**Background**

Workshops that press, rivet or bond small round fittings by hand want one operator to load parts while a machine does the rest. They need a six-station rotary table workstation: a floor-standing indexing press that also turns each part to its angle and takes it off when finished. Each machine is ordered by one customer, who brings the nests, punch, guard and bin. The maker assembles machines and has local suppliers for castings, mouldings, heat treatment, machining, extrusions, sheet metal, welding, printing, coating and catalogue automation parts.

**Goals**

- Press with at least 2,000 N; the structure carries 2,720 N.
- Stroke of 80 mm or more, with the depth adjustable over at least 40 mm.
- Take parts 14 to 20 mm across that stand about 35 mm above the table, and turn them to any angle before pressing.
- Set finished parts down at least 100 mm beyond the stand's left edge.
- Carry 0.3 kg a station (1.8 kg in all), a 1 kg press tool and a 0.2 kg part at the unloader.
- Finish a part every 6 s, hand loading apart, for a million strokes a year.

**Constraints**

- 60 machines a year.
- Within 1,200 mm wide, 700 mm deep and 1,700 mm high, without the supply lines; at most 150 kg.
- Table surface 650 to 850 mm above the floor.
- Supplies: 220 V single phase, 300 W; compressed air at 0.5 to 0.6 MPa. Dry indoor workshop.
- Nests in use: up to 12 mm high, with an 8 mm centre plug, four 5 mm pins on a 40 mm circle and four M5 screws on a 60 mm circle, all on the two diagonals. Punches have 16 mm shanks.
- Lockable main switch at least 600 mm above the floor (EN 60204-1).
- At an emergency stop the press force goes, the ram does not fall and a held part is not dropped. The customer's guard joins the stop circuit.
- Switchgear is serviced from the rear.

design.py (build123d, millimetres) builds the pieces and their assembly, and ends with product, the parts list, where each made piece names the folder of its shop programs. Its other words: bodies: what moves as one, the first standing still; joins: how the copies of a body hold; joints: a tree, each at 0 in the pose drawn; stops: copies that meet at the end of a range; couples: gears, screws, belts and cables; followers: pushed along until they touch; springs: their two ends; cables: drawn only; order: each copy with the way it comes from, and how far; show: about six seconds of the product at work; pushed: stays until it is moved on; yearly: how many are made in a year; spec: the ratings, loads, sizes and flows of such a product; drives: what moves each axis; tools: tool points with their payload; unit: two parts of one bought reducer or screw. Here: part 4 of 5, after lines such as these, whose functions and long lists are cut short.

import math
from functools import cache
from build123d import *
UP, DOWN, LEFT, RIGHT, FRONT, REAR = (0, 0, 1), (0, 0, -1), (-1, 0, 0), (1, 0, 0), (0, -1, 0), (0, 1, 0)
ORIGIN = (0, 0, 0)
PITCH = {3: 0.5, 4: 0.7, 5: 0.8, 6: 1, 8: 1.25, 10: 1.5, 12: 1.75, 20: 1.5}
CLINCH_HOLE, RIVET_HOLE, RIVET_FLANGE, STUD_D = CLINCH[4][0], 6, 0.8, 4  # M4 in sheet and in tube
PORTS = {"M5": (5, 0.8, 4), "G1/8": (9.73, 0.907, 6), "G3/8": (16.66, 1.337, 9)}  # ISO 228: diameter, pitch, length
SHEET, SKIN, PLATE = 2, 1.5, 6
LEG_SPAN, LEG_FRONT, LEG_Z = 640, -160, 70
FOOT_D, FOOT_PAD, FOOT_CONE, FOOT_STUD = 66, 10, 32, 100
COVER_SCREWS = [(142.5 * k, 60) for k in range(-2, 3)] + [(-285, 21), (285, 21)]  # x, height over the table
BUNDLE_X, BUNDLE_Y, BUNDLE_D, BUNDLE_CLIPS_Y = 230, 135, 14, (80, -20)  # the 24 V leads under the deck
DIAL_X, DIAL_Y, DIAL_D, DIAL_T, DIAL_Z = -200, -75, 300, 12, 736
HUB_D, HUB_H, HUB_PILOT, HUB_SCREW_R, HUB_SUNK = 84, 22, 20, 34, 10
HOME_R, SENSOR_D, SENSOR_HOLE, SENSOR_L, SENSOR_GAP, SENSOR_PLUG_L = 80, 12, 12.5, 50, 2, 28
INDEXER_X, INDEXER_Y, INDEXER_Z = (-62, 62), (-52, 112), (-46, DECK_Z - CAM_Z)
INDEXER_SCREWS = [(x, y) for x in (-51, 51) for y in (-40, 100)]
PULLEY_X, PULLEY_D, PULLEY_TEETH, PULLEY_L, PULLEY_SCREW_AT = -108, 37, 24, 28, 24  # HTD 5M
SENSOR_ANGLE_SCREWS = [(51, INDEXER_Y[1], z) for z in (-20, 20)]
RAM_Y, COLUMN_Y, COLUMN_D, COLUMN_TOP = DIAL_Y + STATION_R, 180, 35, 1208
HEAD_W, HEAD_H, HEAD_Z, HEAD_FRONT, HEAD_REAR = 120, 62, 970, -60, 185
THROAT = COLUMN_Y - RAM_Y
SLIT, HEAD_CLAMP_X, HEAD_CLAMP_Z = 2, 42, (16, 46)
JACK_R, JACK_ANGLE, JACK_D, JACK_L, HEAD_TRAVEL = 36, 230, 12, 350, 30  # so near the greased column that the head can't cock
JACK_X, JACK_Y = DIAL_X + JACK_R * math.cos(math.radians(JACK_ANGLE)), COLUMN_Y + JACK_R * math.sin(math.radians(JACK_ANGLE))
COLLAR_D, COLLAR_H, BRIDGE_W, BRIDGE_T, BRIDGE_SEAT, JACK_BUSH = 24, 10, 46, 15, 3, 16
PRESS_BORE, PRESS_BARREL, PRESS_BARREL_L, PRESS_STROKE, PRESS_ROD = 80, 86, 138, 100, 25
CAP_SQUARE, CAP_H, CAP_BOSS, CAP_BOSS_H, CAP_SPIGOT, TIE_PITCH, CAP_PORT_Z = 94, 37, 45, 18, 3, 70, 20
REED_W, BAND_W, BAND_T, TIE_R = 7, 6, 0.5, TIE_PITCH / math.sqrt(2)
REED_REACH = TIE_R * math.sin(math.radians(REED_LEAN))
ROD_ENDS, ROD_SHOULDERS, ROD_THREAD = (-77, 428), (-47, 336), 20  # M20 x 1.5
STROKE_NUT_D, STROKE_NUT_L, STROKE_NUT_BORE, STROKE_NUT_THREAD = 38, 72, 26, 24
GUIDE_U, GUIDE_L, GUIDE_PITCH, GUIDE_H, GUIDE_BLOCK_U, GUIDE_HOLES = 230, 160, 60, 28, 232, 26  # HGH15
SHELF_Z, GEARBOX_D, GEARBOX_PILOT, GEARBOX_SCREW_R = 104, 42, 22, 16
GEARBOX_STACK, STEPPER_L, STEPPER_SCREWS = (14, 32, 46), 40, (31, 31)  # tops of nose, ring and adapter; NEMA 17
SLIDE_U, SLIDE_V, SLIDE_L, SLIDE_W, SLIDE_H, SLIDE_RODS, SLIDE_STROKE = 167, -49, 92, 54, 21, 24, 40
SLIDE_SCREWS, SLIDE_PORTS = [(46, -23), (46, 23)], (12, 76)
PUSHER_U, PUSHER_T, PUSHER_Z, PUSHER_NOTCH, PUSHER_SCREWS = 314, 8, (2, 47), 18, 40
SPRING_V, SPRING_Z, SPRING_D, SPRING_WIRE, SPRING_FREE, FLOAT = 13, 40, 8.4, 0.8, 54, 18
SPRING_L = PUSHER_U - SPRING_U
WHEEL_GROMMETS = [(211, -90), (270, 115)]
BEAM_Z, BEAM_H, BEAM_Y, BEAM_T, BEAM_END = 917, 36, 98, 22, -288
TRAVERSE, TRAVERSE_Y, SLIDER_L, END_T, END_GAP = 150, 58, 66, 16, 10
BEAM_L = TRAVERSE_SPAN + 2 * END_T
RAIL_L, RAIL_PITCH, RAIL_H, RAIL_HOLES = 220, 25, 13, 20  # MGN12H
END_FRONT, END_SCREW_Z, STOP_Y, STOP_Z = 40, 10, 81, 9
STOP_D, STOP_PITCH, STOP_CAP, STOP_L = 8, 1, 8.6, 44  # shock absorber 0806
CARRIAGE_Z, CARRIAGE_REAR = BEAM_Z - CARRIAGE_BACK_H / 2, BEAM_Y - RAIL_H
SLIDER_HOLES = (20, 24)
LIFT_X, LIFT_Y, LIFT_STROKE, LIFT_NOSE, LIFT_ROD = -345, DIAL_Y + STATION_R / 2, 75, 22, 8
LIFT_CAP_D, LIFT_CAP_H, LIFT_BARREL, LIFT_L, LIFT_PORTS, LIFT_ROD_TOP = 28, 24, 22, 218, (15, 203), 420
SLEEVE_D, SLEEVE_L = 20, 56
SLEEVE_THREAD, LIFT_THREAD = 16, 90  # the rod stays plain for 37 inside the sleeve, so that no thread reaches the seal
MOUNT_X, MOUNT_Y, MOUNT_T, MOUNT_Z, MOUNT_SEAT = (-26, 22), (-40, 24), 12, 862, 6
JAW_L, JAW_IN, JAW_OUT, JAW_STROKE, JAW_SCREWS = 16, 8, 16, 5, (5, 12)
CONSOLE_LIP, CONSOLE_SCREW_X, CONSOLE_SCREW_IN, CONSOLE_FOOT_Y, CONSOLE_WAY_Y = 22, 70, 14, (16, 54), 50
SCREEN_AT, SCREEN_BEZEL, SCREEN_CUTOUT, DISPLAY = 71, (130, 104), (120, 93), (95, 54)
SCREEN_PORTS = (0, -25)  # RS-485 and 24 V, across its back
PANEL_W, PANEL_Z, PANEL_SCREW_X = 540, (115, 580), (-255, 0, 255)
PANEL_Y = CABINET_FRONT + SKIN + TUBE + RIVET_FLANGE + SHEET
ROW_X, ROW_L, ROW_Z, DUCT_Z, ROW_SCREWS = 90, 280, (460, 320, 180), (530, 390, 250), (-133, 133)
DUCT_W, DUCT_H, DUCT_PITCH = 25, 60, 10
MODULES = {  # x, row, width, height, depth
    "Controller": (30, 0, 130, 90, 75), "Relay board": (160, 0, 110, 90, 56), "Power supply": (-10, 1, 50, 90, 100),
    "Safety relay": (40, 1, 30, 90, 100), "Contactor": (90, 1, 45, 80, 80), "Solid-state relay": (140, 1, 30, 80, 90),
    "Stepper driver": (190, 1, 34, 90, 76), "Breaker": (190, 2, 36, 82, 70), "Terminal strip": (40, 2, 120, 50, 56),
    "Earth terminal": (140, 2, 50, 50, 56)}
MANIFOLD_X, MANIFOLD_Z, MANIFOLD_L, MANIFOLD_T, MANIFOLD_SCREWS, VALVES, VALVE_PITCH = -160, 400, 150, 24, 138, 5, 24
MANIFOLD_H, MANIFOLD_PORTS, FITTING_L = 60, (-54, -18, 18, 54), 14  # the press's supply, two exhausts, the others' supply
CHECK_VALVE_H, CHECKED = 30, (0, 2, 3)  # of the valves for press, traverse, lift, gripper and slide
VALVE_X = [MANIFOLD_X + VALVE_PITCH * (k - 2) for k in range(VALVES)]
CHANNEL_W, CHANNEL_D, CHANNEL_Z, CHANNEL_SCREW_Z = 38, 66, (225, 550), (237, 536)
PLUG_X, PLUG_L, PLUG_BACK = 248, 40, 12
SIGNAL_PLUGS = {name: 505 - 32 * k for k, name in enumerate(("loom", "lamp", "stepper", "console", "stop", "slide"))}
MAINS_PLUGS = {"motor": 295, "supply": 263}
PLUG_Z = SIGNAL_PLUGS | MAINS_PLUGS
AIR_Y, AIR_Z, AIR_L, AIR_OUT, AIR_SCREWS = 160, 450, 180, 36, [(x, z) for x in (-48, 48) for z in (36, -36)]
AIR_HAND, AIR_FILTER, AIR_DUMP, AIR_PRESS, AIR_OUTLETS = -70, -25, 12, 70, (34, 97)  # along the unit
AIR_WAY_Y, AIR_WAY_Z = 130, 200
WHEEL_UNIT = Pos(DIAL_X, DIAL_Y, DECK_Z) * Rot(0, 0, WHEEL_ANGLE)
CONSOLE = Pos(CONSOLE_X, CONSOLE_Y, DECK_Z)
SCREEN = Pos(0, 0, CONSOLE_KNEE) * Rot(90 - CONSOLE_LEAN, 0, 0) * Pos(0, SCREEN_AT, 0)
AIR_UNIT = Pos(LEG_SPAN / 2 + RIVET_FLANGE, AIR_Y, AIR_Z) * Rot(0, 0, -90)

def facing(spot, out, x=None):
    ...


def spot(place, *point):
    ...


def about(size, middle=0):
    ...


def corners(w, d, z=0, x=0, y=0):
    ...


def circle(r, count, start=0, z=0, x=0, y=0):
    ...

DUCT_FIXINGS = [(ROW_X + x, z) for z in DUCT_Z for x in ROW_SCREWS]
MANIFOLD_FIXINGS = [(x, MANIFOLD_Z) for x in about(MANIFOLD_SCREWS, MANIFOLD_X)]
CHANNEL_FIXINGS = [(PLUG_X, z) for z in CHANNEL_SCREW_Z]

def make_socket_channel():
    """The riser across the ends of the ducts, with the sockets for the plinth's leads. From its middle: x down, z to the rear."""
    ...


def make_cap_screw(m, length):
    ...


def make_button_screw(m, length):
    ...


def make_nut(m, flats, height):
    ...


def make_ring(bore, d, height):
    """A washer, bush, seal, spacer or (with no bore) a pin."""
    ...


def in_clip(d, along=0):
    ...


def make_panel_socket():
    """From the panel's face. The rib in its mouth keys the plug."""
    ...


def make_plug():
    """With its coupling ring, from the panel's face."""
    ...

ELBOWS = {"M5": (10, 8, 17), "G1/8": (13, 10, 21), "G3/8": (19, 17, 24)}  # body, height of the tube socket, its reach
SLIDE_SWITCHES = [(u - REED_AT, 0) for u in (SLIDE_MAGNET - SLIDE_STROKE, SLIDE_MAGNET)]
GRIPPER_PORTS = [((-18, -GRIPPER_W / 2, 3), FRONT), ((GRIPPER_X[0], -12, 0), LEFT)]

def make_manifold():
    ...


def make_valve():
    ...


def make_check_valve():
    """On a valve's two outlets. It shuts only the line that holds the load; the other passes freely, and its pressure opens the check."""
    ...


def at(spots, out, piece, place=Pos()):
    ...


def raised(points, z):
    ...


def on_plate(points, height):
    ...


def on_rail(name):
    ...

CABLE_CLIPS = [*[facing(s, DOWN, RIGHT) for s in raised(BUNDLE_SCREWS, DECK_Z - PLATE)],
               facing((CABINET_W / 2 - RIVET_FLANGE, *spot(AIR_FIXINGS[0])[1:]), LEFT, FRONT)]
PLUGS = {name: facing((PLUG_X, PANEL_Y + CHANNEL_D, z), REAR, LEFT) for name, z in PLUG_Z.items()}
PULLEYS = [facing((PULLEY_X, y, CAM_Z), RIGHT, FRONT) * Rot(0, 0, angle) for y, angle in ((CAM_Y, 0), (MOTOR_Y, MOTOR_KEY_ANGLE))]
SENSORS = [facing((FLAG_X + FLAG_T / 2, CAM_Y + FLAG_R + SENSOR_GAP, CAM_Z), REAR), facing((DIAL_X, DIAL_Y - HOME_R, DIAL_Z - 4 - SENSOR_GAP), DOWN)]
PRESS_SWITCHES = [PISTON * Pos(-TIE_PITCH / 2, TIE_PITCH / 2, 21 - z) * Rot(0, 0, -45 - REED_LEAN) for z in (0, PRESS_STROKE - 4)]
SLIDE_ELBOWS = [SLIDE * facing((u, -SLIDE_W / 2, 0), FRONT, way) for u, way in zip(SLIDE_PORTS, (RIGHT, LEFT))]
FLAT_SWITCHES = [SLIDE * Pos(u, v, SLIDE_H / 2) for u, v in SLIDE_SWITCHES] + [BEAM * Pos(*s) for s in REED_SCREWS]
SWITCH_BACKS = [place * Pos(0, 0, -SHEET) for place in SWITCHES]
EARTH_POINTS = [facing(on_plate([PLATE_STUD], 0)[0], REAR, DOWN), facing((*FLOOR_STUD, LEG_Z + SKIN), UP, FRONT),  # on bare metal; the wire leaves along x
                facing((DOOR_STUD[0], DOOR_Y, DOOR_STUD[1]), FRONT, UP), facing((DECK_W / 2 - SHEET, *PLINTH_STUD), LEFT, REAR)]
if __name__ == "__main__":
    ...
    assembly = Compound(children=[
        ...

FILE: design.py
        *at(on_plate(DUCT_FIXINGS, 2) + on_plate(CHANNEL_FIXINGS, SKIN), REAR, make_button_screw(4, 8)),  # Plate screw
        facing((PANEL_W / 2, PANEL_Y, sum(CHANNEL_Z) / 2), REAR, DOWN) * make_socket_channel(),  # Socket channel-1
        *[PLUGS[name] * make_panel_socket() for name in SIGNAL_PLUGS],  # Signal socket
        *[PLUGS[name] * make_plug() for name in SIGNAL_PLUGS],  # Signal plug
        *[PLUGS[name] * make_panel_socket() for name in MAINS_PLUGS],  # Power socket
        *[PLUGS[name] * make_plug() for name in MAINS_PLUGS],  # Power plug
        *[place * facing((0, 0, -SKIN), DOWN) * make_nut(16, 19, 3) for place in PLUGS.values()],  # Socket nut
        *[place * Pos(0, 0, -wall) * make_ring(0, STUD_D, 12) for place, wall in zip(EARTH_POINTS, (SHEET, SKIN, SKIN, SHEET))],  # Earth stud
        *[place * make_ring(4.3, 9, 0.8) for place in EARTH_POINTS],  # Earth lug
        *[place * Pos(0, 0, 0.8) * make_ring(4.3, 8, 0.5) for place in EARTH_POINTS],  # Earth lock washer
        *[place * Pos(0, 0, 1.3) * make_nut(STUD_D, 7, 3.2) for place in EARTH_POINTS],  # Earth nut
        on_rail("Controller"),  # Controller-1
        on_rail("Relay board"),  # Relay board-1
        on_rail("Power supply"),  # Power supply-1
        on_rail("Safety relay"),  # Safety relay-1
        on_rail("Contactor"),  # Contactor-1
        on_rail("Solid-state relay"),  # Solid-state relay-1
        on_rail("Stepper driver"),  # Stepper driver-1
        on_rail("Breaker"),  # Breaker-1
        on_rail("Terminal strip"),  # Terminal strip-1
        on_rail("Earth terminal"),  # Earth terminal-1
        Pos(MANIFOLD_X, PANEL_Y, MANIFOLD_Z) * make_manifold(),  # Manifold-1
        *[Pos(x, PANEL_Y + MANIFOLD_T, MANIFOLD_Z) * make_valve() for x in VALVE_X],  # Solenoid valve
        Pos(VALVE_X[0], PANEL_Y + MANIFOLD_T + 49, MANIFOLD_Z) * make_check_valve(),  # Press check valve-1
        *[Pos(VALVE_X[k], PANEL_Y + MANIFOLD_T + 49, MANIFOLD_Z) * make_check_valve() for k in CHECKED[1:]],  # Unloader check valve
        *at(on_plate(MANIFOLD_FIXINGS, MANIFOLD_T), REAR, make_cap_screw(4, 30)),  # Manifold screw
    ])


# ---- Product

def copies(name, *numbers):
    """Copies 1 to n of a piece, or those from the first number to the second."""
    first, last = numbers if len(numbers) == 2 else (1, *numbers)
    return [f"{name}-{k}" for k in range(first, last + 1)]


def made(material, finish, *names):
    return {name: {"folder": name.lower().replace(" ", "_"), "material": material, "finish": finish} for name in names}


def standard(size, *names, **more):
    return {name: {"bought": size, "finish": "zinc steel", **more} for name in names}


def bought(what, parts):
    """The parts of one bought unit: finish, grams and threads of each."""
    return {name: {"bought": what, "finish": finish, "grams": grams, **({"threads": sum(threads, [])} if threads else {})}
            for name, (finish, grams, *threads) in parts.items()}


def thread(spots, out, d, length, pitch=None, male=False):
    return [{"male": male, "d": d, "pitch": pitch or PITCH[d], "from": s, "to": tuple(Vector(s) - Vector(out) * length)} for s in spots]


def port_thread(spots, out, size, male=False):
    d, pitch, length = PORTS[size]
    return thread(spots, out, d, length + (0 if male else 1.5), pitch, male)


def put(names, way=None, travel=60):
    step = {"put": [names] if isinstance(names, str) else names}
    return {**step, "from": way, "travel": travel} if way else step


def group(name, steps, way=UP, travel=300, path=None):
    return [{"group": name, "steps": steps}, {"put": ["@" + name], "path": path} if path else put("@" + name, way, travel)]


def heading(place, way):
    return tuple(Vector(spot(place, *way)) - place.position)


WHITE, BLACK, ALU, STEEL, RUBBER, GREY = "#efeeec paint", "#25232b plastic", "aluminium", "steel", "black rubber", "#a9abad plastic"
SOCKET_THREADS, PLUG_THREAD = thread([ORIGIN], UP, 16, 8, 1, True) + thread([(0, 0, 8)], UP, 16, 6, 1, True), thread([(0, 0, 3)], DOWN, 16, 5, 1)
PIECES = {
    **made("mild steel S235", WHITE, "Front upright", "Rear upright", "Leg rail", "Cross rail", "Foot plate", "Deck", "Motor plate", "Tension lug"),
    **made("mild steel S235", "blackened steel", "Nut plate"),
    **made("steel DC01", WHITE, "Leg skin", "Air skin", "Cabinet", "Table top", "Apron", "Rear door", "Plinth end", "Plinth left", "Plinth right", "Plinth cover",
           "Console shell", "Console cheek", "Console floor", "Console back"),
    **made("galvanised steel DX51D", "zinc steel", "Control plate", "Sensor angle", "Socket channel"),
    **made("aluminium 6061-T6", ALU, "Dial", "Head", "Column bridge", "Wheel saddle", "Wheel upright", "Wheel gusset", "Wheel shelf",
           "Wheel hub", "Pusher", "Post foot", "Beam", "End block", "Carriage", "Carriage back", "Magnet arm", "Gripper mount", "Finger"),
    **made("steel C45", "blackened steel", "Dial hub", "Anvil", "Column foot", "Stroke nut", "Dwell flag"),
    **made("steel C45", "chrome", "Tool holder", "Column plate"),
    **made("mild steel S235", "satin nickel", "Base plate"),  # it closes the press frame between anvil and column
    **made("hardened shaft steel", STEEL, "Column", "Post", "Guide rod"),
    **made("TPU", "#dff06a plastic", "Tyre"),
    **made("PETG", "#4a46e0 plastic", "Finger pad"),
    **made("spring steel", "blackened steel", "Wheel spring"),

    **standard("ISO4762 M3x8", "Carriage back screw"),
    **standard("ISO4762 M3x10", "Traverse rail screw"),
    **standard("ISO4762 M3x12", "Upright screw", "Shelf screw", "Magnet arm screw"),
    **standard("ISO4762 M3x20", "Finger screw"),
    **standard("ISO4762 M4x6", "Home dog"),
    **standard("ISO4762 M4x12", "Console screw"),
    **standard("ISO4762 M4x16", "Wheel rail screw", "Pusher screw", "Carriage screw"),
    **standard("ISO4762 M4x16", "Lamp screw", finish="blackened steel"),
    **standard("ISO4762 M4x25", "Gripper screw"),
    **standard("ISO4762 M4x30", "Slide screw", "Manifold screw"),
    **bought("fully threaded socket screw M4 x 60", {"Spring bolt": ("blackened steel", 6, thread([ORIGIN], UP, 4, 60, male=True))}),
    **standard("ISO4762 M5x10", "Angle screw", "Tool screw"),
    **standard("ISO4762 M5x20", "Post foot screw"),
    **standard("ISO4762 M5x30", "End block screw"),
    **standard("ISO4762 M6x10", "Plinth screw"),
    **standard("ISO4762 M6x20", "Hub screw"),
    **standard("ISO4762 M6x25", "Base screw"),
    **standard("ISO4762 M6x30", "Beam clamp screw", "Tension screw"),
    **standard("ISO4762 M8x20", "Indexer screw"),
    **standard("ISO4762 M8x25", "Column plate screw"),
    **standard("ISO4762 M8x60", "Head clamp screw"),
    **standard("ISO4762 M8x90", "Motor screw"),
    **standard("ISO4762 M10x30", "Bridge screw"),
    **standard("ISO4762 M10x65", "Cylinder screw"),
    **standard("ISO7380 M3x8", "Pad screw"),
    **standard("ISO7380 M3x10", "Reed screw"),
    **standard("ISO7380 M4x6", "DIN rail screw", "Clip screw"),
    **standard("ISO7380 M4x8", "Cover screw", "Console back screw", "Screen screw", "Plate screw"),
    **standard("ISO7380 M4x12", "Door screw", "Control plate screw", "Air unit screw"),
    **standard("ISO7380 M8x20", "Column foot screw"),
    **standard("ISO10642 M3x12", "Gusset screw", "Gearbox screw"),
    **standard("ISO10642 M4x10", "Saddle screw"),
    **standard("ISO10642 M4x12", "Guide rod screw"),
    **standard("ISO10642 M5x20", "Dial screw"),
    **standard("ISO10642 M8x30", "Anvil screw"),
    **standard("ISO10642 M10x30", "Column draw screw"),
    **standard("ISO4026 M4x5", "Pulley screw"),
    **standard("ISO4026 M5x6", "Holder lock screw", "Flag screw"),
    **standard("ISO4026 M5x20", "Wheel screw"),
    **standard("ISO4026 M6x10", "Post set screw"),
    **standard("ISO4026 M8x20", "Column side screw"),
    **standard("ISO4026 M10x12", "Column set screw", finish="blackened steel"),
    **standard("ISO7089 M8", "Column washer"),
    **standard("ISO4032 M4", "Earth nut"),
    **standard("ISO4032 M8", "Sleeve nut", "Lift rod nut"),
    **standard("ISO4035 M8x1", "Absorber nut"),
    **standard("ISO4035 M12", "Foot nut", "Knob nut"),
    **standard("ISO4035 M12x1", "Sensor nut"),
    **standard("ISO4035 M16x1.5", "Bulkhead nut"),
    **standard("ISO4035 M20x1.5", "Stroke lock nut"),
    **standard("ISO2338 6x20", "Indexer dowel"),
    **standard("ISO2338 6x30", "Column dowel"),
    **standard("ISO2338 6x35", "Dial dowel"),
    **standard("MAGNET 4x10", "Carriage magnet"),
    **standard("CLINCH M4", "Cover nut", "Console nut", "Plate nut"),
    **standard("CLINCH M6", "Clinch nut"),
    **standard("STUD M4x12", "Earth stud"),
    **standard("GLAND M16", "Mains gland", finish=BLACK),

    **bought("steel rivet nut M4, flat head", {"Rivet nut": ("zinc steel", 1.5, thread([(0, 0, RIVET_FLANGE)], UP, 4, 10 + RIVET_FLANGE))}),
    **bought("shim ring DIN 988 25 x 35 x 0.5", {"Anvil shim": (STEEL, 1.8)}),
    **bought("levelling foot M12 with a 66 mm pad", {
        "Levelling foot": ("chrome", 340, thread([(0, 0, FOOT_STUD)], UP, 12, 50, male=True)), "Foot pad": ("#b5603c plastic", 40)}),
    **bought("cam indexer, 6 stops, 60 mm centres, 270 degree modified sine, oil bath", {
        "Indexer housing": ("#5d7f86 paint", 4900, thread(raised(INDEXER_SCREWS, INDEXER_Z[1]), UP, 8, 18),
                            thread(SENSOR_ANGLE_SCREWS, REAR, 5, 10)),
        "Indexer lid": ("#5d7f86 paint", 980), "Bearing carrier": ("blackened steel", 860), "Bearing cup": (STEEL, 40), "Bearing cone": (STEEL, 70),
        "Lip seal": (RUBBER, 9), "Turret": (STEEL, 880), "Globoidal cam": (STEEL, 1410), "Camshaft": (STEEL, 800),
        "Output flange": (STEEL, 350, thread(circle(HUB_SCREW_R, 4), UP, 6, 9))}),
    **bought("induction motor 220 V 90 W with brake, capacitor, thermal cut-out and 15:1 gearhead", {
        "Gearmotor": ("#8d9296 paint", 4700), "Gearmotor shaft": (STEEL, 95)}),
    **bought("timing pulley 24-5M-15, 15 mm bore with keyway", {"Pulley": (ALU, 60, thread([(0, 15, PULLEY_SCREW_AT)], REAR, 4, 5.5))}),
    **bought("timing belt 320-5M-15", {"Belt": (RUBBER, 20)}),
    **bought("parallel key DIN 6885 5 x 5 x 22", {"Key": (STEEL, 4)}),
    **bought("parallel key DIN 6885 5 x 5 x 45", {"Camshaft key": (STEEL, 9)}),
    **bought("parallel key DIN 6885 10 x 8 x 56", {"Column key": (STEEL, 34)}),
    **bought("sensor plug M12, A-coded", {"Sensor plug": (BLACK, 10, thread([ORIGIN], UP, SENSOR_D, 7, 1))}),
    **bought("inductive proximity sensor M12, 4 mm range, 24 V PNP", {"Proximity sensor": ("chrome", 30, thread([ORIGIN], DOWN, SENSOR_D, SENSOR_L, 1, True))}),
    **bought("tie-rod air cylinder 80 x 100 with through rod, cushions and magnet", {
        "Cylinder cap": ("#2c2d38 paint", 700, thread(corners(TIE_PITCH, TIE_PITCH, 2), DOWN, 10, CAP_H - 2), port_thread([(-CAP_SQUARE / 2, 0, CAP_PORT_Z)], LEFT, "G3/8")),
        "Cylinder barrel": (ALU, 290), "Tie rod": ("chrome", 100, thread([ORIGIN], DOWN, 10, 14, male=True), thread([(0, 0, PRESS_BARREL_L + 28)], UP, 10, 14, male=True)),
        "Rod seal": (RUBBER, 3), "Rod bush": ("bronze", 30), "Cushion seal": (RUBBER, 3),
        "Barrel seal": (RUBBER, 1), "Piston": (ALU, 320), "Piston guide ring": ("#2c4fb0 plastic", 5), "Piston seal": (RUBBER, 9),
        "Piston magnet": ("#55504c plastic", 17), "Piston static seal": (RUBBER, 1), "Cushion sleeve": ("brass", 45), "Stroke pad": ("#e6e6ea plastic", 2),
        "Piston rod": ("chrome", 1770, thread([(0, 0, ROD_ENDS[0])], DOWN, ROD_THREAD, ROD_SHOULDERS[0] - ROD_ENDS[0], male=True),
                       thread([(0, 0, ROD_ENDS[1])], UP, ROD_THREAD, ROD_ENDS[1] - ROD_SHOULDERS[1], male=True))}),
    **bought("flow control elbow G3/8 for 8 mm tube", {"Press flow control": ("#dcd9d2 plastic", 45, port_thread([ORIGIN], UP, "G3/8", True))}),
    **bought("45 degree push-in fitting with throttle, G3/8 to 8 mm tube", {"Press fitting": ("#dcd9d2 plastic", 20, port_thread([ORIGIN], UP, "G3/8", True))}),
    **bought("flow control elbow G1/8 for 6 mm tube", {"Flow control": ("#e4e0d6 plastic", 18, port_thread([ORIGIN], UP, "G1/8", True))}),
    **bought("flow control elbow G1/8 for 4 mm tube", {"Lift flow control": ("#e4e0d6 plastic", 18, port_thread([ORIGIN], UP, "G1/8", True))}),
    **bought("flow control elbow M5 for 4 mm tube", {"Small flow control": ("#e4e0d6 plastic", 8, port_thread([ORIGIN], UP, "M5", True))}),
    **bought("reed switch 24 V with tie-rod clip", {"Press reed switch": (BLACK, 7.5)}),
    **standard("reed switch 24 V with tie-rod clip", "Press switch clip", material="spring steel", grams=0.5, flexible=True),
    **bought("reed switch 24 V with barrel clip", {"Lift reed switch": (STEEL, 6.8)}),
    **standard("reed switch 24 V with barrel clip", "Lift switch clip", material="spring steel", grams=1.2, flexible=True),
    **bought("flat reed switch 24 V", {"Flat reed switch": (GREY, 5)}),
    **bought("threaded rod M12 x 350, stainless steel", {"Jack screw": (STEEL, 260, thread([ORIGIN], DOWN, JACK_D, JACK_L, male=True))}),
    **bought("threaded clamp collar M12", {"Jack collar": (STEEL, 26, thread([ORIGIN], DOWN, JACK_D, COLLAR_H))}),
    **bought("sintered bronze bush 12 x 16 x 15", {"Jack bush": ("bronze", 9)}),
    **bought("linear ball bush LM8UU", {"Guide bush": (STEEL, 16)}),
    **bought("star knob 62 mm, M12", {"Knob": (BLACK, 70, thread([ORIGIN], DOWN, JACK_D, 26))}),
    **bought("linear guide HGH15CA, 160 mm rail", {
        "Wheel rail": ("blackened steel", 230), "Wheel rail block": ("blackened steel", 180, thread(corners(GUIDE_HOLES, GUIDE_HOLES, GUIDE_H), UP, 4, 5))}),
    **bought("stepper motor NEMA 17, 1.5 A 0.4 N m, with planetary gearbox 5:1", {
        "Gearbox nose": (ALU, 50, thread(circle(GEARBOX_SCREW_R, 4, 45), DOWN, 3, 8)), "Gearbox bearing": (STEEL, 4), "Gearbox ring": ("blackened steel", 80),
        "Gearbox adapter": (ALU, 45), "Planet carrier": (STEEL, 70), "Stepper rotor": (STEEL, 80),
        "Stepper stator": ("#38333f paint", 202, thread(corners(*STEPPER_SCREWS, 8), UP, 3, 6)), "Stepper screw": ("zinc steel", 2, thread([(0, 0, -35)], DOWN, 3, 8, male=True))}),
    **bought("twin-rod air cylinder 16 x 40", {
        "Slide cylinder": (ALU, 210, port_thread([(u, -SLIDE_W / 2, 0) for u in SLIDE_PORTS], FRONT, "M5"), thread(raised(SLIDE_SWITCHES, SLIDE_H / 2), UP, 3, 7)),
        "Slide rod": ("chrome", 40), "Slide end plate": ("blackened steel", 65, thread([(0, v, 0) for v in about(PUSHER_SCREWS)], RIGHT, 4, 10))}),
    **bought("threaded round spacer M4 x 30", {"Spring spacer": ("blackened steel", 4, thread([ORIGIN], DOWN, 4, SPRING_L - FLOAT))}),
    **bought("linear guide MGN12H, 220 mm rail", {
        "Traverse rail": (STEEL, 145), "Traverse rail block": (STEEL, 54, thread(corners(RAIL_HOLES, RAIL_HOLES, RAIL_H), UP, 3, 3.5))}),
    **bought("rodless air cylinder 20 x 150, magnetically coupled", {
        "Traverse tube": ("chrome", 210, *[thread([(x, 0, 0)], way, 20, END_T + 7, male=True) + port_thread([(x, 0, 0)], way, "G1/8")
                                           for x, way in zip(about(BEAM_L + 14), (LEFT, RIGHT))]),
        "Traverse slider": (ALU, 260, thread(corners(*SLIDER_HOLES, -BEAM_H / 2), DOWN, 4, 10))}),
    **bought("cylinder nut M20 x 1.5", {"Traverse nut": ("brass", 13, thread([ORIGIN], DOWN, 20, 6))}),
    **bought("steel spacer for M4, 6 x 10", {"Drive bush": (STEEL, 1.2)}),
    **bought("cylinder nut M22 x 1.5", {"Nose nut": ("zinc steel", 14, thread([ORIGIN], DOWN, LIFT_NOSE, 7, 1.5))}),
    **bought("shock absorber M8 x 1, 6 mm stroke, with its own end stop", {"Shock absorber": ("chrome", 14, thread([(0, 0, STOP_CAP)], DOWN, STOP_D, STOP_L, STOP_PITCH, True))}),
    **bought("round air cylinder 20 x 150 with through rod, stroke set by its sleeve", {
        "Lift cylinder": ("stainless steel", 190, thread([ORIGIN], UP, LIFT_NOSE, 16, 1.5, True), port_thread([(-LIFT_CAP_D / 2 - 0.5, 0, z) for z in LIFT_PORTS], LEFT, "G1/8")),
        "Lift rod": ("chrome", 190, thread([(0, 0, MOUNT_Z + 0.5 - CARRIAGE_Z)], DOWN, LIFT_ROD, 20, male=True), thread([(0, 0, LIFT_ROD_TOP)], UP, LIFT_ROD, LIFT_THREAD, male=True))}),
    **bought("stroke sleeve M8 for a 20 mm cylinder", {"Stop sleeve": ("stainless steel", 110, thread([(0, 0, SLEEVE_L)], UP, LIFT_ROD, SLEEVE_THREAD))}),
    **bought("cushioned P-clip 22 mm", {"Loom clip": (RUBBER, 9)}),
    **bought("cushioned P-clip 14 mm", {"Cable clip": (RUBBER, 6)}),
    **bought("vinyl thread cap 8 mm", {"Rod cap": ("#3440c8 plastic", 1)}),
    **bought("parallel gripper with a 20 mm air cylinder, rack and pinion", {
        "Gripper": (ALU, 190, *[port_thread([mouth], out, "M5") for mouth, out in GRIPPER_PORTS]),
        "Jaw": (STEEL, 18, thread([(x, JAW_OUT, 0) for x in JAW_SCREWS], REAR, 3, JAW_OUT - JAW_IN))}),
    **bought("touch panel 4.3 inch, 24 V 5 W", {
        "Touch screen": (BLACK, 260, thread([(x, 0, -28) for x in about(SCREEN_CUTOUT[0] - 16)], DOWN, 4, 9)), "Display": ("#4a55b8 plastic", 30)}),
    **bought("panel clamp", {"Screen clamp": ("zinc steel", 20)}),
    **bought("22 mm panel switch, two poles, 240 V 6 A", {
        "Switch bezel": ("chrome", 20, thread([ORIGIN], UP, 22, 14, 1, True)), "Contact block": (BLACK, 35, thread([ORIGIN], UP, 22, 15, 1)),
        "Selector": (BLACK, 5), "Start button": ("#23805a plastic", 3), "Reset button": ("#dc9422 plastic", 3), "Stop button": ("#d8303f plastic", 12)}),
    **bought("gooseneck LED machine lamp 24 V 5 W", {
        "Lamp base": (BLACK, 160), "Lamp neck": (BLACK, 260), "Lamp shade": (BLACK, 110), "Lamp lens": ("#fffdf4 plastic", 20)}),
    **bought("padlockable main switch-disconnector IEC 60947-3, two poles and earth terminal, 240 V 20 A", {
        "Isolator plate": ("#e8c21e plastic", 25, thread([ORIGIN], UP, 22, 14, 1, True)), "Isolator handle": ("#d8303f plastic", 12),
        "Isolator block": (BLACK, 110, thread([ORIGIN], UP, 22, 15, 1))}),
    **bought("keyed round connector M16, 5 A, each with its own number of poles", {
        "Signal socket": ("chrome", 9, SOCKET_THREADS), "Signal plug": ("chrome", 16, PLUG_THREAD)}),
    **bought("keyed round connector M16, 250 V 10 A, touch-proof, with leading earth", {
        "Power socket": (BLACK, 6, SOCKET_THREADS), "Power plug": (BLACK, 12, PLUG_THREAD)}),
    **bought("panel nut M16 x 1", {"Socket nut": ("chrome", 2.5, thread([ORIGIN], DOWN, 16, 3, 1))}),
    **bought("sintered exhaust silencer on a bulkhead push-in fitting M16 for 10 mm tube", {"Exhaust silencer": ("bronze", 45, thread([ORIGIN], UP, 16, 20, 1.5, True))}),
    **bought("top-hat rail 35 x 7.5 x 280", {"DIN rail": ("zinc steel", 100)}),
    **bought("slotted wire duct 25 x 60 x 280", {"Wire duct": (GREY, 50)}),
    **bought("earth ring terminal M4", {"Earth lug": ("brass", 0.35)}),
    **bought("toothed lock washer DIN 6797 M4", {"Earth lock washer": ("zinc steel", 0.13)}),
    **bought("programmable controller 24 V, 16 inputs, 16 outputs, with rail clip", {"Controller": ("#3b3f45 plastic", 450)}),
    **bought("relay board 24 V, 12 relays of 5 A, with rail clip", {"Relay board": ("#2f7d4b plastic", 220)}),
    **bought("power supply 220 V to 24 V 120 W, with rail clip", {"Power supply": (ALU, 600)}),
    **bought("two-channel safety relay 24 V with cross-short detection and monitored reset, with rail clip", {"Safety relay": ("#e8c21e plastic", 200)}),
    **bought("contactor 9 A with 24 V coil and mirror contact, with rail clip", {"Contactor": ("#d9d9d4 plastic", 350)}),
    **bought("solid-state relay 240 V 10 A, with rail clip", {"Solid-state relay": (BLACK, 200)}),
    **bought("stepper driver 24 V 2.2 A, with rail clip", {"Stepper driver": (BLACK, 150)}),
    **bought("two-pole circuit breaker C6, with rail clip", {"Breaker": ("#eeeeea plastic", 210)}),
    **bought("terminal strip, 11 ways, with rail clip", {"Terminal strip": (GREY, 130)}),
    **bought("earth terminal, 5 ways, with rail clip", {"Earth terminal": ("#9dc22c plastic", 100)}),
    **bought("valve island with two supplies, piped exhausts, five double-solenoid valves 24 V 3 W (one 5/3 with vented centre, four 5/2 with detent) "
             "and three single pilot checks with bleed buttons", {
        "Manifold": (ALU, 420), "Solenoid valve": ("#c9cbd0 plastic", 290), "Press check valve": (ALU, 60), "Unloader check valve": (ALU, 60)}),
    **bought("air unit G1/4: lockable venting hand valve, filter-regulator, 24 V soft-start dump valve, second regulator and two gauges", {"Air unit": ("#b9b5a4 paint", 1200)}),
    **standard("rubber grommet 22 x 6", "Deck grommet", material="rubber", finish=RUBBER, grams=3),
    **standard("rubber grommet 34 x 2", "Loom grommet", material="rubber", finish=RUBBER, grams=4),
    **standard("rubber grommet 34 x 1.5", "Leg grommet", material="rubber", finish=RUBBER, grams=4),
}

PIECES["Head"]["threads"] = (thread([(JACK_X - DIAL_X, JACK_Y - RAM_Y, HEAD_H)], UP, JACK_D, HEAD_H / 2)
                             + thread([(HEAD_CLAMP_X, THROAT - SLIT / 2, z) for z in HEAD_CLAMP_Z], REAR, 8, 23))
PIECES["Stroke nut"]["threads"] = thread([(0, 0, STROKE_NUT_L)], UP, ROD_THREAD, STROKE_NUT_THREAD)
PIECES["End block"]["threads"] = (thread([(STOP_Y - TRAVERSE_Y, z, END_T / 2) for z in about(2 * STOP_Z)], UP, STOP_D, END_T, STOP_PITCH)
                                  + thread([(BEAM_Y - TRAVERSE_Y, z, 0) for z in about(2 * END_SCREW_Z)], RIGHT, 5, 9))

OUTWARD, INWARD, SIDEWAYS = (heading(WHEEL_UNIT, way) for way in (RIGHT, LEFT, FRONT))
INDEXER_PARTS = ["Indexer housing-1", "Indexer lid-1", *copies("Bearing carrier", 2), *copies("Bearing cup", 4), *copies("Bearing cone", 4),
                 *copies("Lip seal", 3), "Turret-1", "Output flange-1", "Globoidal cam-1", "Camshaft-1"]
CYLINDER_PARTS = [*copies("Cylinder cap", 2), "Cylinder barrel-1", *copies("Tie rod", 4), *copies("Rod seal", 2), *copies("Rod bush", 2),
                  *copies("Cushion seal", 2), *copies("Barrel seal", 2), "Stroke pad-1"]
PISTON_PARTS = ["Piston rod-1", "Piston-1", "Piston guide ring-1", "Piston seal-1", "Piston magnet-1", "Piston static seal-1", *copies("Cushion sleeve", 2)]
GEARBOX_PARTS = ["Gearbox nose-1", *copies("Gearbox bearing", 2), "Gearbox ring-1", "Gearbox adapter-1", "Stepper stator-1", *copies("Stepper screw", 4)]
BODIES = {
    "frame": ["Deck-1"],
    "motor shaft": ["Gearmotor shaft-1", "Pulley-2", "Key-1", "Pulley screw-2"],
    "camshaft": ["Camshaft-1", "Globoidal cam-1", *copies("Bearing cone", 3, 4), "Pulley-1", "Camshaft key-1", "Pulley screw-1", "Dwell flag-1", "Flag screw-1"],
    "dial": ["Turret-1", "Output flange-1", *copies("Bearing cone", 2), "Dial hub-1", *copies("Hub screw", 4),
             "Dial dowel-1", "Dial-1", *copies("Dial screw", 4), "Home dog-1"],
    "jack": ["Jack screw-1", *copies("Jack collar", 4), "Knob-1", "Knob nut-1"],
    "head": ["Head-1", *copies("Head clamp screw", 2), *copies("Cylinder screw", 4), *CYLINDER_PARTS, "Press flow control-1", "Press fitting-1",
             *copies("Press reed switch", 2), *copies("Press switch clip", 2)],
    "ram": [*PISTON_PARTS, "Stroke nut-1", "Stroke lock nut-1", "Tool holder-1", "Tool screw-1", "Holder lock screw-1"],
    "pusher": [*copies("Slide rod", 2), "Slide end plate-1", "Pusher-1", *copies("Pusher screw", 2), *copies("Spring bolt", 2), *copies("Spring spacer", 2),
               *copies("Wheel spring", 2)],
    "wheel bracket": ["Wheel rail block-1", "Wheel saddle-1", *copies("Saddle screw", 4), "Wheel upright-1", *copies("Upright screw", 6), "Wheel gusset-1",
                      "Gusset screw-1", "Wheel shelf-1", *copies("Shelf screw", 4), *copies("Gearbox screw", 4), *GEARBOX_PARTS],
    "wheel": ["Planet carrier-1", "Wheel hub-1", "Tyre-1", "Wheel screw-1"],
    "wheel rotor": ["Stepper rotor-1"],
    "carriage": ["Traverse slider-1", "Traverse rail block-1", "Carriage back-1", *copies("Carriage back screw", 4), "Carriage-1", *copies("Carriage screw", 5),
                 *copies("Drive bush", 2), "Magnet arm-1", "Carriage magnet-1", *copies("Magnet arm screw", 2),
                 "Lift cylinder-1", "Nose nut-1", *copies("Lift flow control", 2), *copies("Lift reed switch", 2), *copies("Lift switch clip", 2), "Guide bush-1"],
    "gripper": ["Lift rod-1", "Stop sleeve-1", "Sleeve nut-1", "Rod cap-1", "Guide rod-1", "Guide rod screw-1", "Gripper mount-1", "Lift rod nut-1", "Gripper-1",
                *copies("Gripper screw", 2), *copies("Small flow control", 3, 4)],
    "rear finger": ["Jaw-1", "Finger-1", *copies("Finger screw", 2), "Finger pad-1", *copies("Pad screw", 2)],
    "front finger": ["Jaw-2", "Finger-2", *copies("Finger screw", 3, 4), "Finger pad-2", *copies("Pad screw", 3, 4)],
}


def joint(name, kind, on, moves, place, axis, span=None, **more):
    return {"name": name, "type": kind, "on": on, "moves": moves, "at": spot(place), "axis": axis, **({"range": span} if span else {}), **more}


LEG_SKINS = {1: copies("Leg skin", 2), 2: copies("Air skin", 2)}  # left and right skin of each leg


def leg_welds(k):
    """The cabinet's front wall and its two cross rails are welded to the inner skin, which takes their load in its plane."""
    rails, uprights, inner = copies("Leg rail", 2 * k - 1, 2 * k), [f"Front upright-{k}", f"Rear upright-{k}"], LEG_SKINS[k][2 - k]
    return ([[rail, upright] for rail in rails for upright in uprights] + [list(pair) for pair in zip(copies("Foot plate", 2 * k - 1, 2 * k), uprights)]
            + [[skin, tube] for skin in LEG_SKINS[k] for tube in uprights + rails] + [["Cabinet-1", side] for side in (*rails, inner)]
            + [[rail, inner] for rail in copies("Cross rail", 2)] + [["Cross rail-3", uprights[1]], ["Table top-1", rails[1]]])


def earth_steps(k, way):
    return [put(f"{name}-{k}", way, 30) for name in ("Earth lug", "Earth lock washer", "Earth nut")]


def leg_steps(k):
    return [put(f"Front upright-{k}"), put(copies("Leg rail", 2 * k - 1, 2 * k), REAR), put(f"Rear upright-{k}", REAR),
            put(copies("Foot plate", 2 * k - 1, 2 * k), DOWN), put(LEG_SKINS[k][0], LEFT), put(LEG_SKINS[k][1], RIGHT)]


# MIG on tube and plate, TIG stitches on sheet; the plinth is welded from the inside, so that its covers lie flat
WELDS = [*leg_welds(1), *leg_welds(2), *[[rail, "Cabinet-1"] for rail in copies("Cross rail", 2)], *[[wall, "Table top-1"] for wall in ("Cabinet-1", *copies("Apron", 2))],
         *[[wall, "Deck-1"] for wall in ("Plinth left-1", "Plinth right-1", "Motor plate-1", "Tension lug-1", *copies("Plinth end", 2))], ["Tension lug-1", "Motor plate-1"],
         *[[side, sheet] for side in copies("Console cheek", 2) for sheet in ("Console shell-1", "Console floor-1")]]
PRESSED = [*[[nut, f"Plinth end-{k % 2 + 1}"] for k, nut in enumerate(copies("Clinch nut", 4))],
           *[[nut, f"Plinth end-{k // len(COVER_SCREWS) + 1}"] for k, nut in enumerate(copies("Cover nut", 14))],
           *[[nut, "Console floor-1"] for nut in copies("Console nut", 6)], *[[nut, "Console shell-1"] for nut in copies("Console nut", 7, 8)],
           *[[nut, "Control plate-1"] for nut in copies("Plate nut", 16)],
           *zip(copies("Earth stud", 4), ["Control plate-1", "Cabinet-1", "Rear door-1", "Plinth right-1"]),
           ["Indexer dowel-1", "Indexer housing-1"], ["Dial dowel-1", "Dial hub-1"], ["Jack bush-1", "Column bridge-1"],
           *[[pin, "Column plate-1"] for pin in copies("Column dowel", 2)], *[[key, "Column-1"] for key in copies("Column key", 2)],  # key seats P9
           ["Tyre-1", "Wheel hub-1"], ["Rod cap-1", "Lift rod-1"]]
PRESSED += [*[[sleeve, "Piston rod-1"] for sleeve in copies("Cushion sleeve", 2)], *[[rod, "Slide end plate-1"] for rod in copies("Slide rod", 2)],
            *[[f"{ring}-{k}", f"Cylinder cap-{k}"] for ring in ("Rod bush", "Rod seal") for k in (1, 2)],
            *[[f"{axis} switch clip-{k}", f"{axis} reed switch-{k}"] for axis in ("Press", "Lift") for k in (1, 2)]]
SNAPPED = [*zip(["Selector-1", "Start button-1", "Reset button-1", "Stop button-1"], copies("Switch bezel", 4)), ["Isolator handle-1", "Isolator plate-1"]]
CRIMPED = [*[[nut, f"Rear upright-{k // 3 + 1}"] for k, nut in enumerate(copies("Rivet nut", 6))],  # set with a rivet-nut tool
           *[[nut, f"Cross rail-{k % 2 + 1}"] for k, nut in enumerate(copies("Rivet nut", 7, 12))],
           *[[nut, "Air skin-2"] for nut in copies("Rivet nut", 13, 16)], ["Rivet nut-17", "Air skin-1"]]
GLUED = [["Guide bush-1", "Carriage-1"], ["Carriage magnet-1", "Magnet arm-1"], ["Display-1", "Touch screen-1"]]  # retaining compound; the display comes bonded
CLAMPED = [["Beam-1", "Post-1"], *[[collar, "Jack screw-1"] for collar in copies("Jack collar", 4)],
           *[[clip, "Tie rod-2"] for clip in copies("Press switch clip", 2)],
           *[[clip, "Lift cylinder-1"] for clip in copies("Lift switch clip", 2)], *[[f"{name}-1", f"DIN rail-{m[1] + 1}"] for name, m in MODULES.items()]]

# Screws are of class 8.8 or better. Every screw on a moving body or on the drive goes in with medium threadlocker.
ORDER = [
    # Stand, coated once it is welded
    put("Cabinet-1"), put("Earth stud-2", DOWN), put(copies("Cross rail", 2), RIGHT, 600),
    *group("left leg", leg_steps(1), LEFT, 60), put("Cross rail-3", REAR), *group("right leg", leg_steps(2), RIGHT, 60),
    put("Table top-1", UP), put("Apron-1", FRONT, 320), put("Apron-2", REAR, 320),
    *[step for k in range(1, 5) for step in group(f"foot {k}", [put([f"Levelling foot-{k}", f"Foot pad-{k}"]), put(f"Foot nut-{k}", UP)], DOWN, 60)],
    put(copies("Rivet nut", 6), REAR), {"put": copies("Rivet nut", 7, 12), "path": [(0, 140, 0), (0, 0, 520)]},
    *[{**step, "travel": 560} for step in earth_steps(2, UP)],
    put(copies("Exhaust silencer", 2), DOWN, 25), put(copies("Bulkhead nut", 2), UP, 560),
    put([*copies("Rivet nut", 13, 16), "Leg grommet-2"], RIGHT), {"put": ["Rivet nut-17", "Leg grommet-1"], "path": [(-40, 0, 0), (0, 200, 0)]},
    put("Air unit-1", RIGHT), put(copies("Air unit screw", 4), RIGHT, 100),
    # Control plate, lowered through the table
    *group("controls", [
        put("Control plate-1"), put([*copies("Plate nut", 16), "Earth stud-1"], FRONT), *earth_steps(1, REAR),
        put(copies("DIN rail", 3) + copies("Wire duct", 3), REAR),
        put(["Manifold-1", *copies("Solenoid valve", VALVES), "Press check valve-1", *copies("Unloader check valve", 2)], REAR, 120),
        put(copies("DIN rail screw", 6) + copies("Plate screw", 6) + copies("Manifold screw", 2), REAR, 120),
        put([f"{name}-1" for name in MODULES], RIGHT, 340),
        *group("sockets", [put("Socket channel-1"), put(copies("Signal socket", 6) + copies("Power socket", 2), REAR),
                           {"put": copies("Socket nut", 8), "path": [(0, -20, 0), (-50, 0, 0)]}], REAR, 80),
        put(copies("Plate screw", 7, 8), REAR, 120)], path=[(0, 10, 0), (0, 0, 540)]),
    {"put": copies("Control plate screw", 6), "path": [(0, 140, 0), (0, 0, 520)]},
    *[{"put": [name], "path": [(-40, 0, 0), (0, 140, 0)]} for name in ("Cable clip-3", "Clip screw-3")],

    # Plinth with the drive and the console
    *group("plinth", [
        put("Deck-1"), put(["Motor plate-1", "Plinth left-1"], DOWN), put("Tension lug-1", DOWN, 120),
        *group("right wall", [put("Plinth right-1"), put("Earth stud-4", RIGHT)], DOWN, 120),
        *group("front end", [put("Plinth end-1"), put(["Clinch nut-1", "Clinch nut-3"], UP, 90), put(copies("Cover nut", 7), REAR)], FRONT, 60),
        *group("rear end", [put("Plinth end-2"), put(["Clinch nut-2", "Clinch nut-4"], UP, 90), put(copies("Cover nut", 8, 14), FRONT)], REAR, 60),
        *[{"put": step["put"], "path": [(-30, 0, 0), (0, 0, -100)]} for step in earth_steps(4, LEFT)],
        put(copies("Deck grommet", 3), UP), put("Loom grommet-1", LEFT), put("Base plate-1", UP), put(copies("Base screw", 6), UP),
        put("Proximity sensor-2", UP), put("Sensor nut-3", UP), put("Sensor nut-4", DOWN, 120),
        *group("indexer", [put(INDEXER_PARTS), put("Indexer dowel-1", UP)], DOWN, 140), put(copies("Indexer screw", 4), UP),
        put("Camshaft key-1", DOWN), put("Dwell flag-1", RIGHT), put("Flag screw-1", DOWN), put("Pulley-1", RIGHT), put("Pulley screw-1", DOWN),
        {"put": ["Gearmotor-1", "Gearmotor shaft-1"], "path": [(45, 0, 0), (0, 0, -130)]}, {"put": ["Nut plate-1"], "path": [(-35, 0, 0), (0, 0, -130)]},
        {"put": copies("Motor screw", 4), "path": [(260, 0, 0), (0, 0, -130)]},
        put("Key-1", heading(PULLEYS[1], REAR), 150), put("Pulley-2", LEFT, 40), put("Pulley screw-2", heading(PULLEYS[1], REAR), 150),
        {"put": ["Belt-1"], "in_place": "wound"},  # the endless belt slips over the flanges while the motor is slid in
        put("Tension screw-1", REAR, 130),
        *group("dwell sensor", [put("Sensor angle-1"), put("Proximity sensor-1", REAR), put("Sensor nut-1", REAR), put("Sensor nut-2", FRONT)], DOWN, 100),
        put(copies("Angle screw", 2), REAR, 40), put("Sensor plug-1", REAR, 40), put("Sensor plug-2", DOWN, 100),
        put(["Mains gland-1", "Isolator plate-1", "Isolator handle-1"], RIGHT), {"put": ["Bulkhead nut-3", "Isolator block-1"], "path": [(-30, 0, 0), (0, 0, -100)]},
        put(copies("Cable clip", 2), DOWN, 100), put(copies("Clip screw", 2), DOWN, 100),
        *group("console", [
            put("Console shell-1"), put(copies("Console nut", 7, 8), FRONT, 15), put("Console cheek-1", LEFT), put("Console cheek-2", RIGHT),
            *group("console floor", [put("Console floor-1"), put(copies("Console nut", 4), UP), put(copies("Console nut", 5, 6), FRONT, 90)], DOWN, 60),
            put(["Touch screen-1", "Display-1"], heading(SCREEN, UP)), put(copies("Screen clamp", 2), heading(SCREEN, DOWN), 90),
            put(copies("Screen screw", 2), heading(SCREEN, DOWN)),
            put([*copies("Switch bezel", 4), "Selector-1", "Start button-1", "Reset button-1", "Stop button-1"], FRONT), put(copies("Contact block", 4), REAR, 90),
            put("Console back-1", REAR), put(copies("Console back screw", 4), REAR)], UP, 60),
        put(copies("Console screw", 4), DOWN, 120)], UP, 80),
    put(["Plinth screw-1", "Plinth screw-3"], DOWN, 120), {"put": ["Plinth screw-2", "Plinth screw-4"], "path": [(0, 0, -200), (0, 120, 0)]},
    {"put": copies("Signal plug", 6) + copies("Power plug", 2), "path": [(0, 40, 0), (0, 0, -15), (0, 220, 0)]},
    # Dial
    put("Anvil shim-1", UP), put("Anvil-1", UP), put("Anvil screw-1", UP),
    *group("hub", [put("Dial hub-1"), put("Dial dowel-1", UP)]), put(copies("Hub screw", 4), UP),
    *group("dial", [put("Dial-1"), put("Home dog-1", DOWN)]), put(copies("Dial screw", 4), UP),
    # Wheel unit
    put(["Wheel rail-1", "Wheel rail block-1"], UP), put(["Wheel rail screw-1", "Wheel rail screw-3"], UP),
    {**put("Wheel rail screw-2", UP), "aside": {"Wheel rail block-1": [45 * v for v in OUTWARD]}},
    *group("slide", [
        put(["Slide cylinder-1", *copies("Slide rod", 2), "Slide end plate-1"]), put(copies("Small flow control", 2), SIDEWAYS),
        put(copies("Flat reed switch", 2), UP), put(copies("Reed screw", 2), UP)]),
    put(copies("Slide screw", 2), UP),
    *group("wheel bracket", [
        put("Wheel saddle-1"), put(copies("Spring bolt", 2), INWARD, 130), put(copies("Spring spacer", 2), OUTWARD), put(copies("Wheel spring", 2), OUTWARD),
        put("Pusher-1", OUTWARD), put("Wheel gusset-1", UP), put("Gusset screw-1", DOWN), put("Wheel upright-1", INWARD), put(copies("Upright screw", 6), INWARD)]),
    put(copies("Saddle screw", 4), UP, 140), put(copies("Pusher screw", 2), OUTWARD, 30),
    *group("wheel drive", [
        put([*GEARBOX_PARTS, "Planet carrier-1", "Stepper rotor-1"]), put("Wheel shelf-1", DOWN), put(copies("Gearbox screw", 4), DOWN),
        *group("wheel", [put("Wheel hub-1"), put("Tyre-1", UP)], DOWN, 60), put("Wheel screw-1", heading(WHEEL_UNIT, REAR))], path=[[5 * v for v in INWARD], (0, 0, 200)]),
    put(copies("Shelf screw", 4), OUTWARD),
    # Unloader
    put("Post foot-1", UP), put(copies("Post foot screw", 4), UP, 120), put("Post-1", UP, 120), put(copies("Post set screw", 2), RIGHT, 30),
    *group("unloader", [
        put("Beam-1"), put(["Traverse rail-1", "Traverse rail block-1"], FRONT), put(copies("Traverse rail screw", 7), FRONT),
        {**put(copies("Traverse rail screw", 8, 9), FRONT), "aside": {"Traverse rail block-1": (-60, 0, 0)}},
        put("Carriage back-1", FRONT), put(copies("Carriage back screw", 4), FRONT),
        *group("traverse cylinder", [
            put(["Traverse tube-1", "Traverse slider-1"]), put("End block-1", LEFT), put("End block-2", RIGHT),
            put("Traverse nut-1", LEFT), put("Traverse nut-2", RIGHT), put("Flow control-1", LEFT), put("Flow control-2", RIGHT)], FRONT, 80),
        put(copies("End block screw", 4), REAR, 90), put(copies("Shock absorber", 2), LEFT), put(copies("Shock absorber", 3, 4), RIGHT),
        put(copies("Absorber nut", 2), LEFT), put(copies("Absorber nut", 3, 4), RIGHT), put(copies("Flat reed switch", 3, 4), UP), put(copies("Reed screw", 3, 4), UP),
        *group("carriage", [put("Carriage-1"), put("Guide bush-1", UP)], DOWN, 60), put(copies("Drive bush", 2), DOWN), put(copies("Carriage screw", 5), DOWN),
        *group("magnet", [put("Magnet arm-1"), put("Carriage magnet-1", RIGHT)], UP, 60), put(copies("Magnet arm screw", 2), UP),
        put(["Lift cylinder-1", "Lift rod-1"], UP, 120), put("Nose nut-1", DOWN), put("Lift rod nut-1", DOWN), put("Gripper mount-1", DOWN),
        put("Guide rod-1", UP, 480), put("Guide rod screw-1", DOWN), put("Stop sleeve-1", UP, 150), put("Sleeve nut-1", UP, 100), put("Rod cap-1", UP),
        put(copies("Lift flow control", 2), LEFT), put(copies("Lift reed switch", 2) + copies("Lift switch clip", 2), REAR),
        put(["Gripper-1", *copies("Jaw", 2)], DOWN), put(copies("Gripper screw", 2), DOWN), put("Small flow control-3", FRONT), put("Small flow control-4", LEFT),
        put(copies("Finger", 2), DOWN), put(copies("Finger screw", 2), REAR), put(copies("Finger screw", 3, 4), FRONT),
        put(copies("Finger pad", 2), RIGHT), put(copies("Pad screw", 2), REAR), put(copies("Pad screw", 3, 4), FRONT)], UP, 220),
    put("Loom clip-1", REAR), put(copies("Beam clamp screw", 2), REAR),
    # Press. Column plate and head clamp get their last tightening with a mandrel in the tool holder and a station's centre hole
    *group("column", [
        put("Column plate-1"), put(copies("Column dowel", 2), DOWN), put("Column foot-1", UP), put(copies("Column foot screw", 4), UP, 120),
        *group("keyed column", [put("Column-1"), put(copies("Column key", 2), FRONT)], UP, 120),
        put("Column draw screw-1", DOWN), put(copies("Column set screw", 2), FRONT), put("Column side screw-1", RIGHT)]),
    put(copies("Column washer", 4), UP), put(copies("Column plate screw", 4), UP),
    *group("head", [
        put("Head-1"), put(CYLINDER_PARTS + PISTON_PARTS, UP, 120), put(copies("Cylinder screw", 4), DOWN, 120),
        put("Tool holder-1", DOWN), put("Holder lock screw-1", REAR), put("Tool screw-1", LEFT), put("Stroke nut-1", UP, 120), put("Stroke lock nut-1", UP),
        put(["Press flow control-1", "Press fitting-1"], LEFT), put(copies("Press reed switch", 2) + copies("Press switch clip", 2), heading(PRESS_SWITCHES[0], REAR), 200),
        put("Jack screw-1", UP, 140), put("Jack collar-1", DOWN), put("Jack collar-2", UP, 260), put("Jack collar-3", UP, 120)], UP, 400),
    put(copies("Head clamp screw", 2), REAR, 90),
    *group("bridge", [put("Column bridge-1"), put("Jack bush-1", DOWN)]), put("Bridge screw-1", UP),
    put("Jack collar-4", UP, 100), put("Knob nut-1", UP), put("Knob-1", UP),
    # Lamp and covers
    put(["Lamp base-1", "Lamp neck-1", "Lamp shade-1", "Lamp lens-1"], UP), put(copies("Lamp screw", 4), UP, 80),
    put("Plinth cover-1", FRONT), put(copies("Cover screw", 7), FRONT), put("Plinth cover-2", REAR), put(copies("Cover screw", 8, 14), REAR),
    *group("door", [put("Rear door-1"), put("Earth stud-3", REAR), *earth_steps(3, FRONT)], REAR, 60), put(copies("Door screw", 6), REAR),
]

# ---- Cables and air tubes. Coloured wires are single cores

BLUE_WIRE, BROWN_WIRE, EARTH_WIRE, GREY_WIRE, AIR_TUBE = "#27408b rubber", "#6b4226 rubber", "#9dc22c rubber", "#8a8d90 rubber", "#3f8fd6 rubber"
MAINS, LOW_VOLTS = (BROWN_WIRE, BLUE_WIRE), ("#b3261e rubber", "#e8e8e4 rubber")


def laid(d, finish, *corner_points, body="frame"):
    """Straight runs, with bends of 3.4 diameters at the corners."""
    points = [Vector(q) for q in corner_points]
    ways = [(b - a).normalized() for a, b in zip(points, points[1:])]
    through, radius = [(points[0], ways[0])], 3.4 * d
    for corner, before, after in zip(points[1:], ways, ways[1:]):
        reach = radius * math.tan(math.radians(before.get_angle(after)) / 2)
        crown = corner + (after - before).normalized() * (math.hypot(radius, reach) - radius)
        through += [(corner - before * reach, before), (crown, (before + after).normalized()), (corner + after * reach, after)]
    return {"d": d, "finish": finish, "through": [[body, tuple(q), tuple(way)] for q, way in through + [(points[-1], ways[-1])]]}


def hung(d, finish, *through):
    """A free loop through (body, point, direction)."""
    return {"d": d, "finish": finish, "through": [[body, q, tuple(Vector(way).normalized())] for body, q, way in through]}


def socket(body, place, size):
    """The mouth of an elbow, and the way into it."""
    return body, spot(place, ELBOWS[size][2], 0, ELBOWS[size][1]), heading(place, LEFT)


def terminal(name, side, way, layer):
    """From a module's upper (1) or lower (-1) terminal to the middle of the duct beside it."""
    x, row, _, h, _ = MODULES[name]
    x, y = x + DUCT_PITCH * way, PANEL_Y + 12 + 4.4 * layer
    return [(x, y, ROW_Z[row] + side * h / 2), (x, y, DUCT_Z[row + (side < 0)])]


def link(finish, layer, start, end, over=0):
    """From module to module, through the duct between them."""
    a, b = terminal(*start, layer), terminal(*end, layer)
    return laid(3.2, finish, a[0], *raised([a[1], b[1]], a[1][2] + over), b[0])


def both_cores(colours, layer, start, end):
    """Out and back, on neighbouring terminals."""
    return [link(finish, layer, (*start[:2], start[2] + k), (*end[:2], end[2] + k), 8 * k - 4) for k, finish in enumerate(colours)]


def to_lug(k):
    return spot(EARTH_POINTS[k], 45, 0, 1.6), spot(EARTH_POINTS[k], 4.5, 0, 1.6)


def to_socket(finish, layer, start, name):
    """From a module along its duct and the channel to the back of a socket."""
    a = terminal(*start, layer)
    return laid(3.2, finish, *a, (PLUG_X, *a[1][1:]), (PLUG_X, a[1][1], PLUG_Z[name]), spot(PLUGS[name], 0, 0, -PLUG_BACK))


def from_plug(name, y):
    return [spot(PLUGS[name], 0, 0, PLUG_L), (PLUG_X, y, PLUG_Z[name])]


def bundled(name, lane):
    """From a plug up through the table, and forward through the two clips under the deck."""
    x, out, _ = circle(4.4, 5, 0, 0, BUNDLE_X)[lane]
    y, z = BUNDLE_Y + out, spot(CABLE_CLIPS[0], *in_clip(BUNDLE_D))[2] + out
    return [*from_plug(name, y), (x, y, PLUG_Z[name] + 45), (x, y, z), (x, BUNDLE_CLIPS_Y[1] - 25, z)]


def clipped(name, side):
    """A mains lead from its plug up through the clip on the leg, away from the 24 V bundle."""
    x, y, z = spot(CABLE_CLIPS[2], *in_clip(BUNDLE_D))
    return [*from_plug(name, BUNDLE_Y), (x, y + 3.5 * side, PLUG_Z[name]), (x, y + 3.5 * side, z + 25)]


def to_console(name, lane, *ends):
    """A many-cored lead into the console, and from its end a pair of cores along each of these ways."""
    x, y, z = spot(CONSOLE, 4 - 8 * lane, CONSOLE_WAY_Y, 8)
    return [laid(5, RUBBER, *bundled(name, lane), (x, y, 650), (x, y, z)), *[laid(3.2, RUBBER, (x, y, z), *end) for end in ends]]


def to_switch(k, pole=0):
    return [spot(SWITCH_BACKS[k], 0, 7 - 14 * pole, z) for z in (-58, -34)]


def to_screen(k):
    """To its serial port (0) or its 24 V terminals (1)."""
    return [spot(CONSOLE, SCREEN_PORTS[k], CONSOLE_WAY_Y + 14, 108), spot(CONSOLE * SCREEN, SCREEN_PORTS[k], -15, -28)]


def from_sensor(k, *way):
    """From its plug through the table, into the left end of the top duct."""
    a = terminal("Controller", 1, -1 - k, 1 - k)
    x, y, z = way[-1][0], *a[1][1:]
    return laid(3.2, RUBBER, *[spot(SENSORS[k], 0, 0, SENSOR_L + SENSOR_PLUG_L + s) for s in (0, 16)], *way[:-1], (x, y, way[-1][1]), (x, y, z), *a[::-1])


def to_manifold(k, z):
    x, y = MANIFOLD_X + MANIFOLD_PORTS[k], PANEL_Y + MANIFOLD_T / 2
    return [(x, y, z), (x, y, MANIFOLD_Z - MANIFOLD_H / 2 - FITTING_L)]


def air_supply(outlet, inlet):
    """From the air unit through the leg, and along the cabinet's floor to the valves."""
    start, y, end = spot(AIR_UNIT, AIR_OUTLETS[outlet], AIR_OUT, -20 - FITTING_L), AIR_WAY_Y + 5 - 10 * outlet, to_manifold(inlet, 250)
    return laid(8, AIR_TUBE, start, (*start[:2], start[2] - 40), (start[0], y, AIR_WAY_Z), (245, y, AIR_WAY_Z),
                (245, y + 30, LEG_Z + 7), (end[0][0], y + 30, LEG_Z + 7), *end)


def from_valve(k, side, z):
    """From a valve's upper (1) or lower (-1) port, up past its coil."""
    x, y, level = VALVE_X[k], PANEL_Y + MANIFOLD_T + 49 + CHECK_VALVE_H * (k in CHECKED), MANIFOLD_Z + 11 * side
    return [(x, y, level), (x, y + 40 - 8 * side, level), (x, y + 40 - 8 * side, z)]


def to_loom(k, side, d):
    x, y, z = circle(6, 8, 150, LOOM_FOOT[2], *LOOM_FOOT[:2])[2 * k + (side > 0)]
    return laid(d, AIR_TUBE, *from_valve(k, side, 460), (x, y, z - 25), (x, y, z))


def to_slide(k):
    hole = spot(WHEEL_UNIT, WHEEL_GROMMETS[0][0] + 3 - 6 * k, WHEEL_GROMMETS[0][1] + 3, SLIDE_H / 2)
    return laid(4, "clear", *from_valve(4, 2 * k - 1, 565), (-30 + 6 * k, 15, 575), (-30 + 6 * k, 15, 660), (*hole[:2], 660), hole, socket("frame", SLIDE_ELBOWS[k], "M5")[1])


def to_slide_switch(k):
    hole, tail = spot(WHEEL_UNIT, WHEEL_GROMMETS[0][0] - 3 + 6 * k, WHEEL_GROMMETS[0][1] - 4, 0), spot(FLAT_SWITCHES[k], 15, -4, 2.5)
    return laid(3.2, RUBBER, *bundled("slide", 2 + k), (*hole[:2], 676), (*hole[:2], tail[2]), tail)


def to_press_switch(k, *way):
    place = PRESS_SWITCHES[k]
    return hung(3.2, RUBBER, ("head", PRESS_LOOM_END, (0.3, 1, -0.3)), *way, ("head", spot(place, -REED_W / 2, REED_REACH, 0), heading(place, RIGHT)))
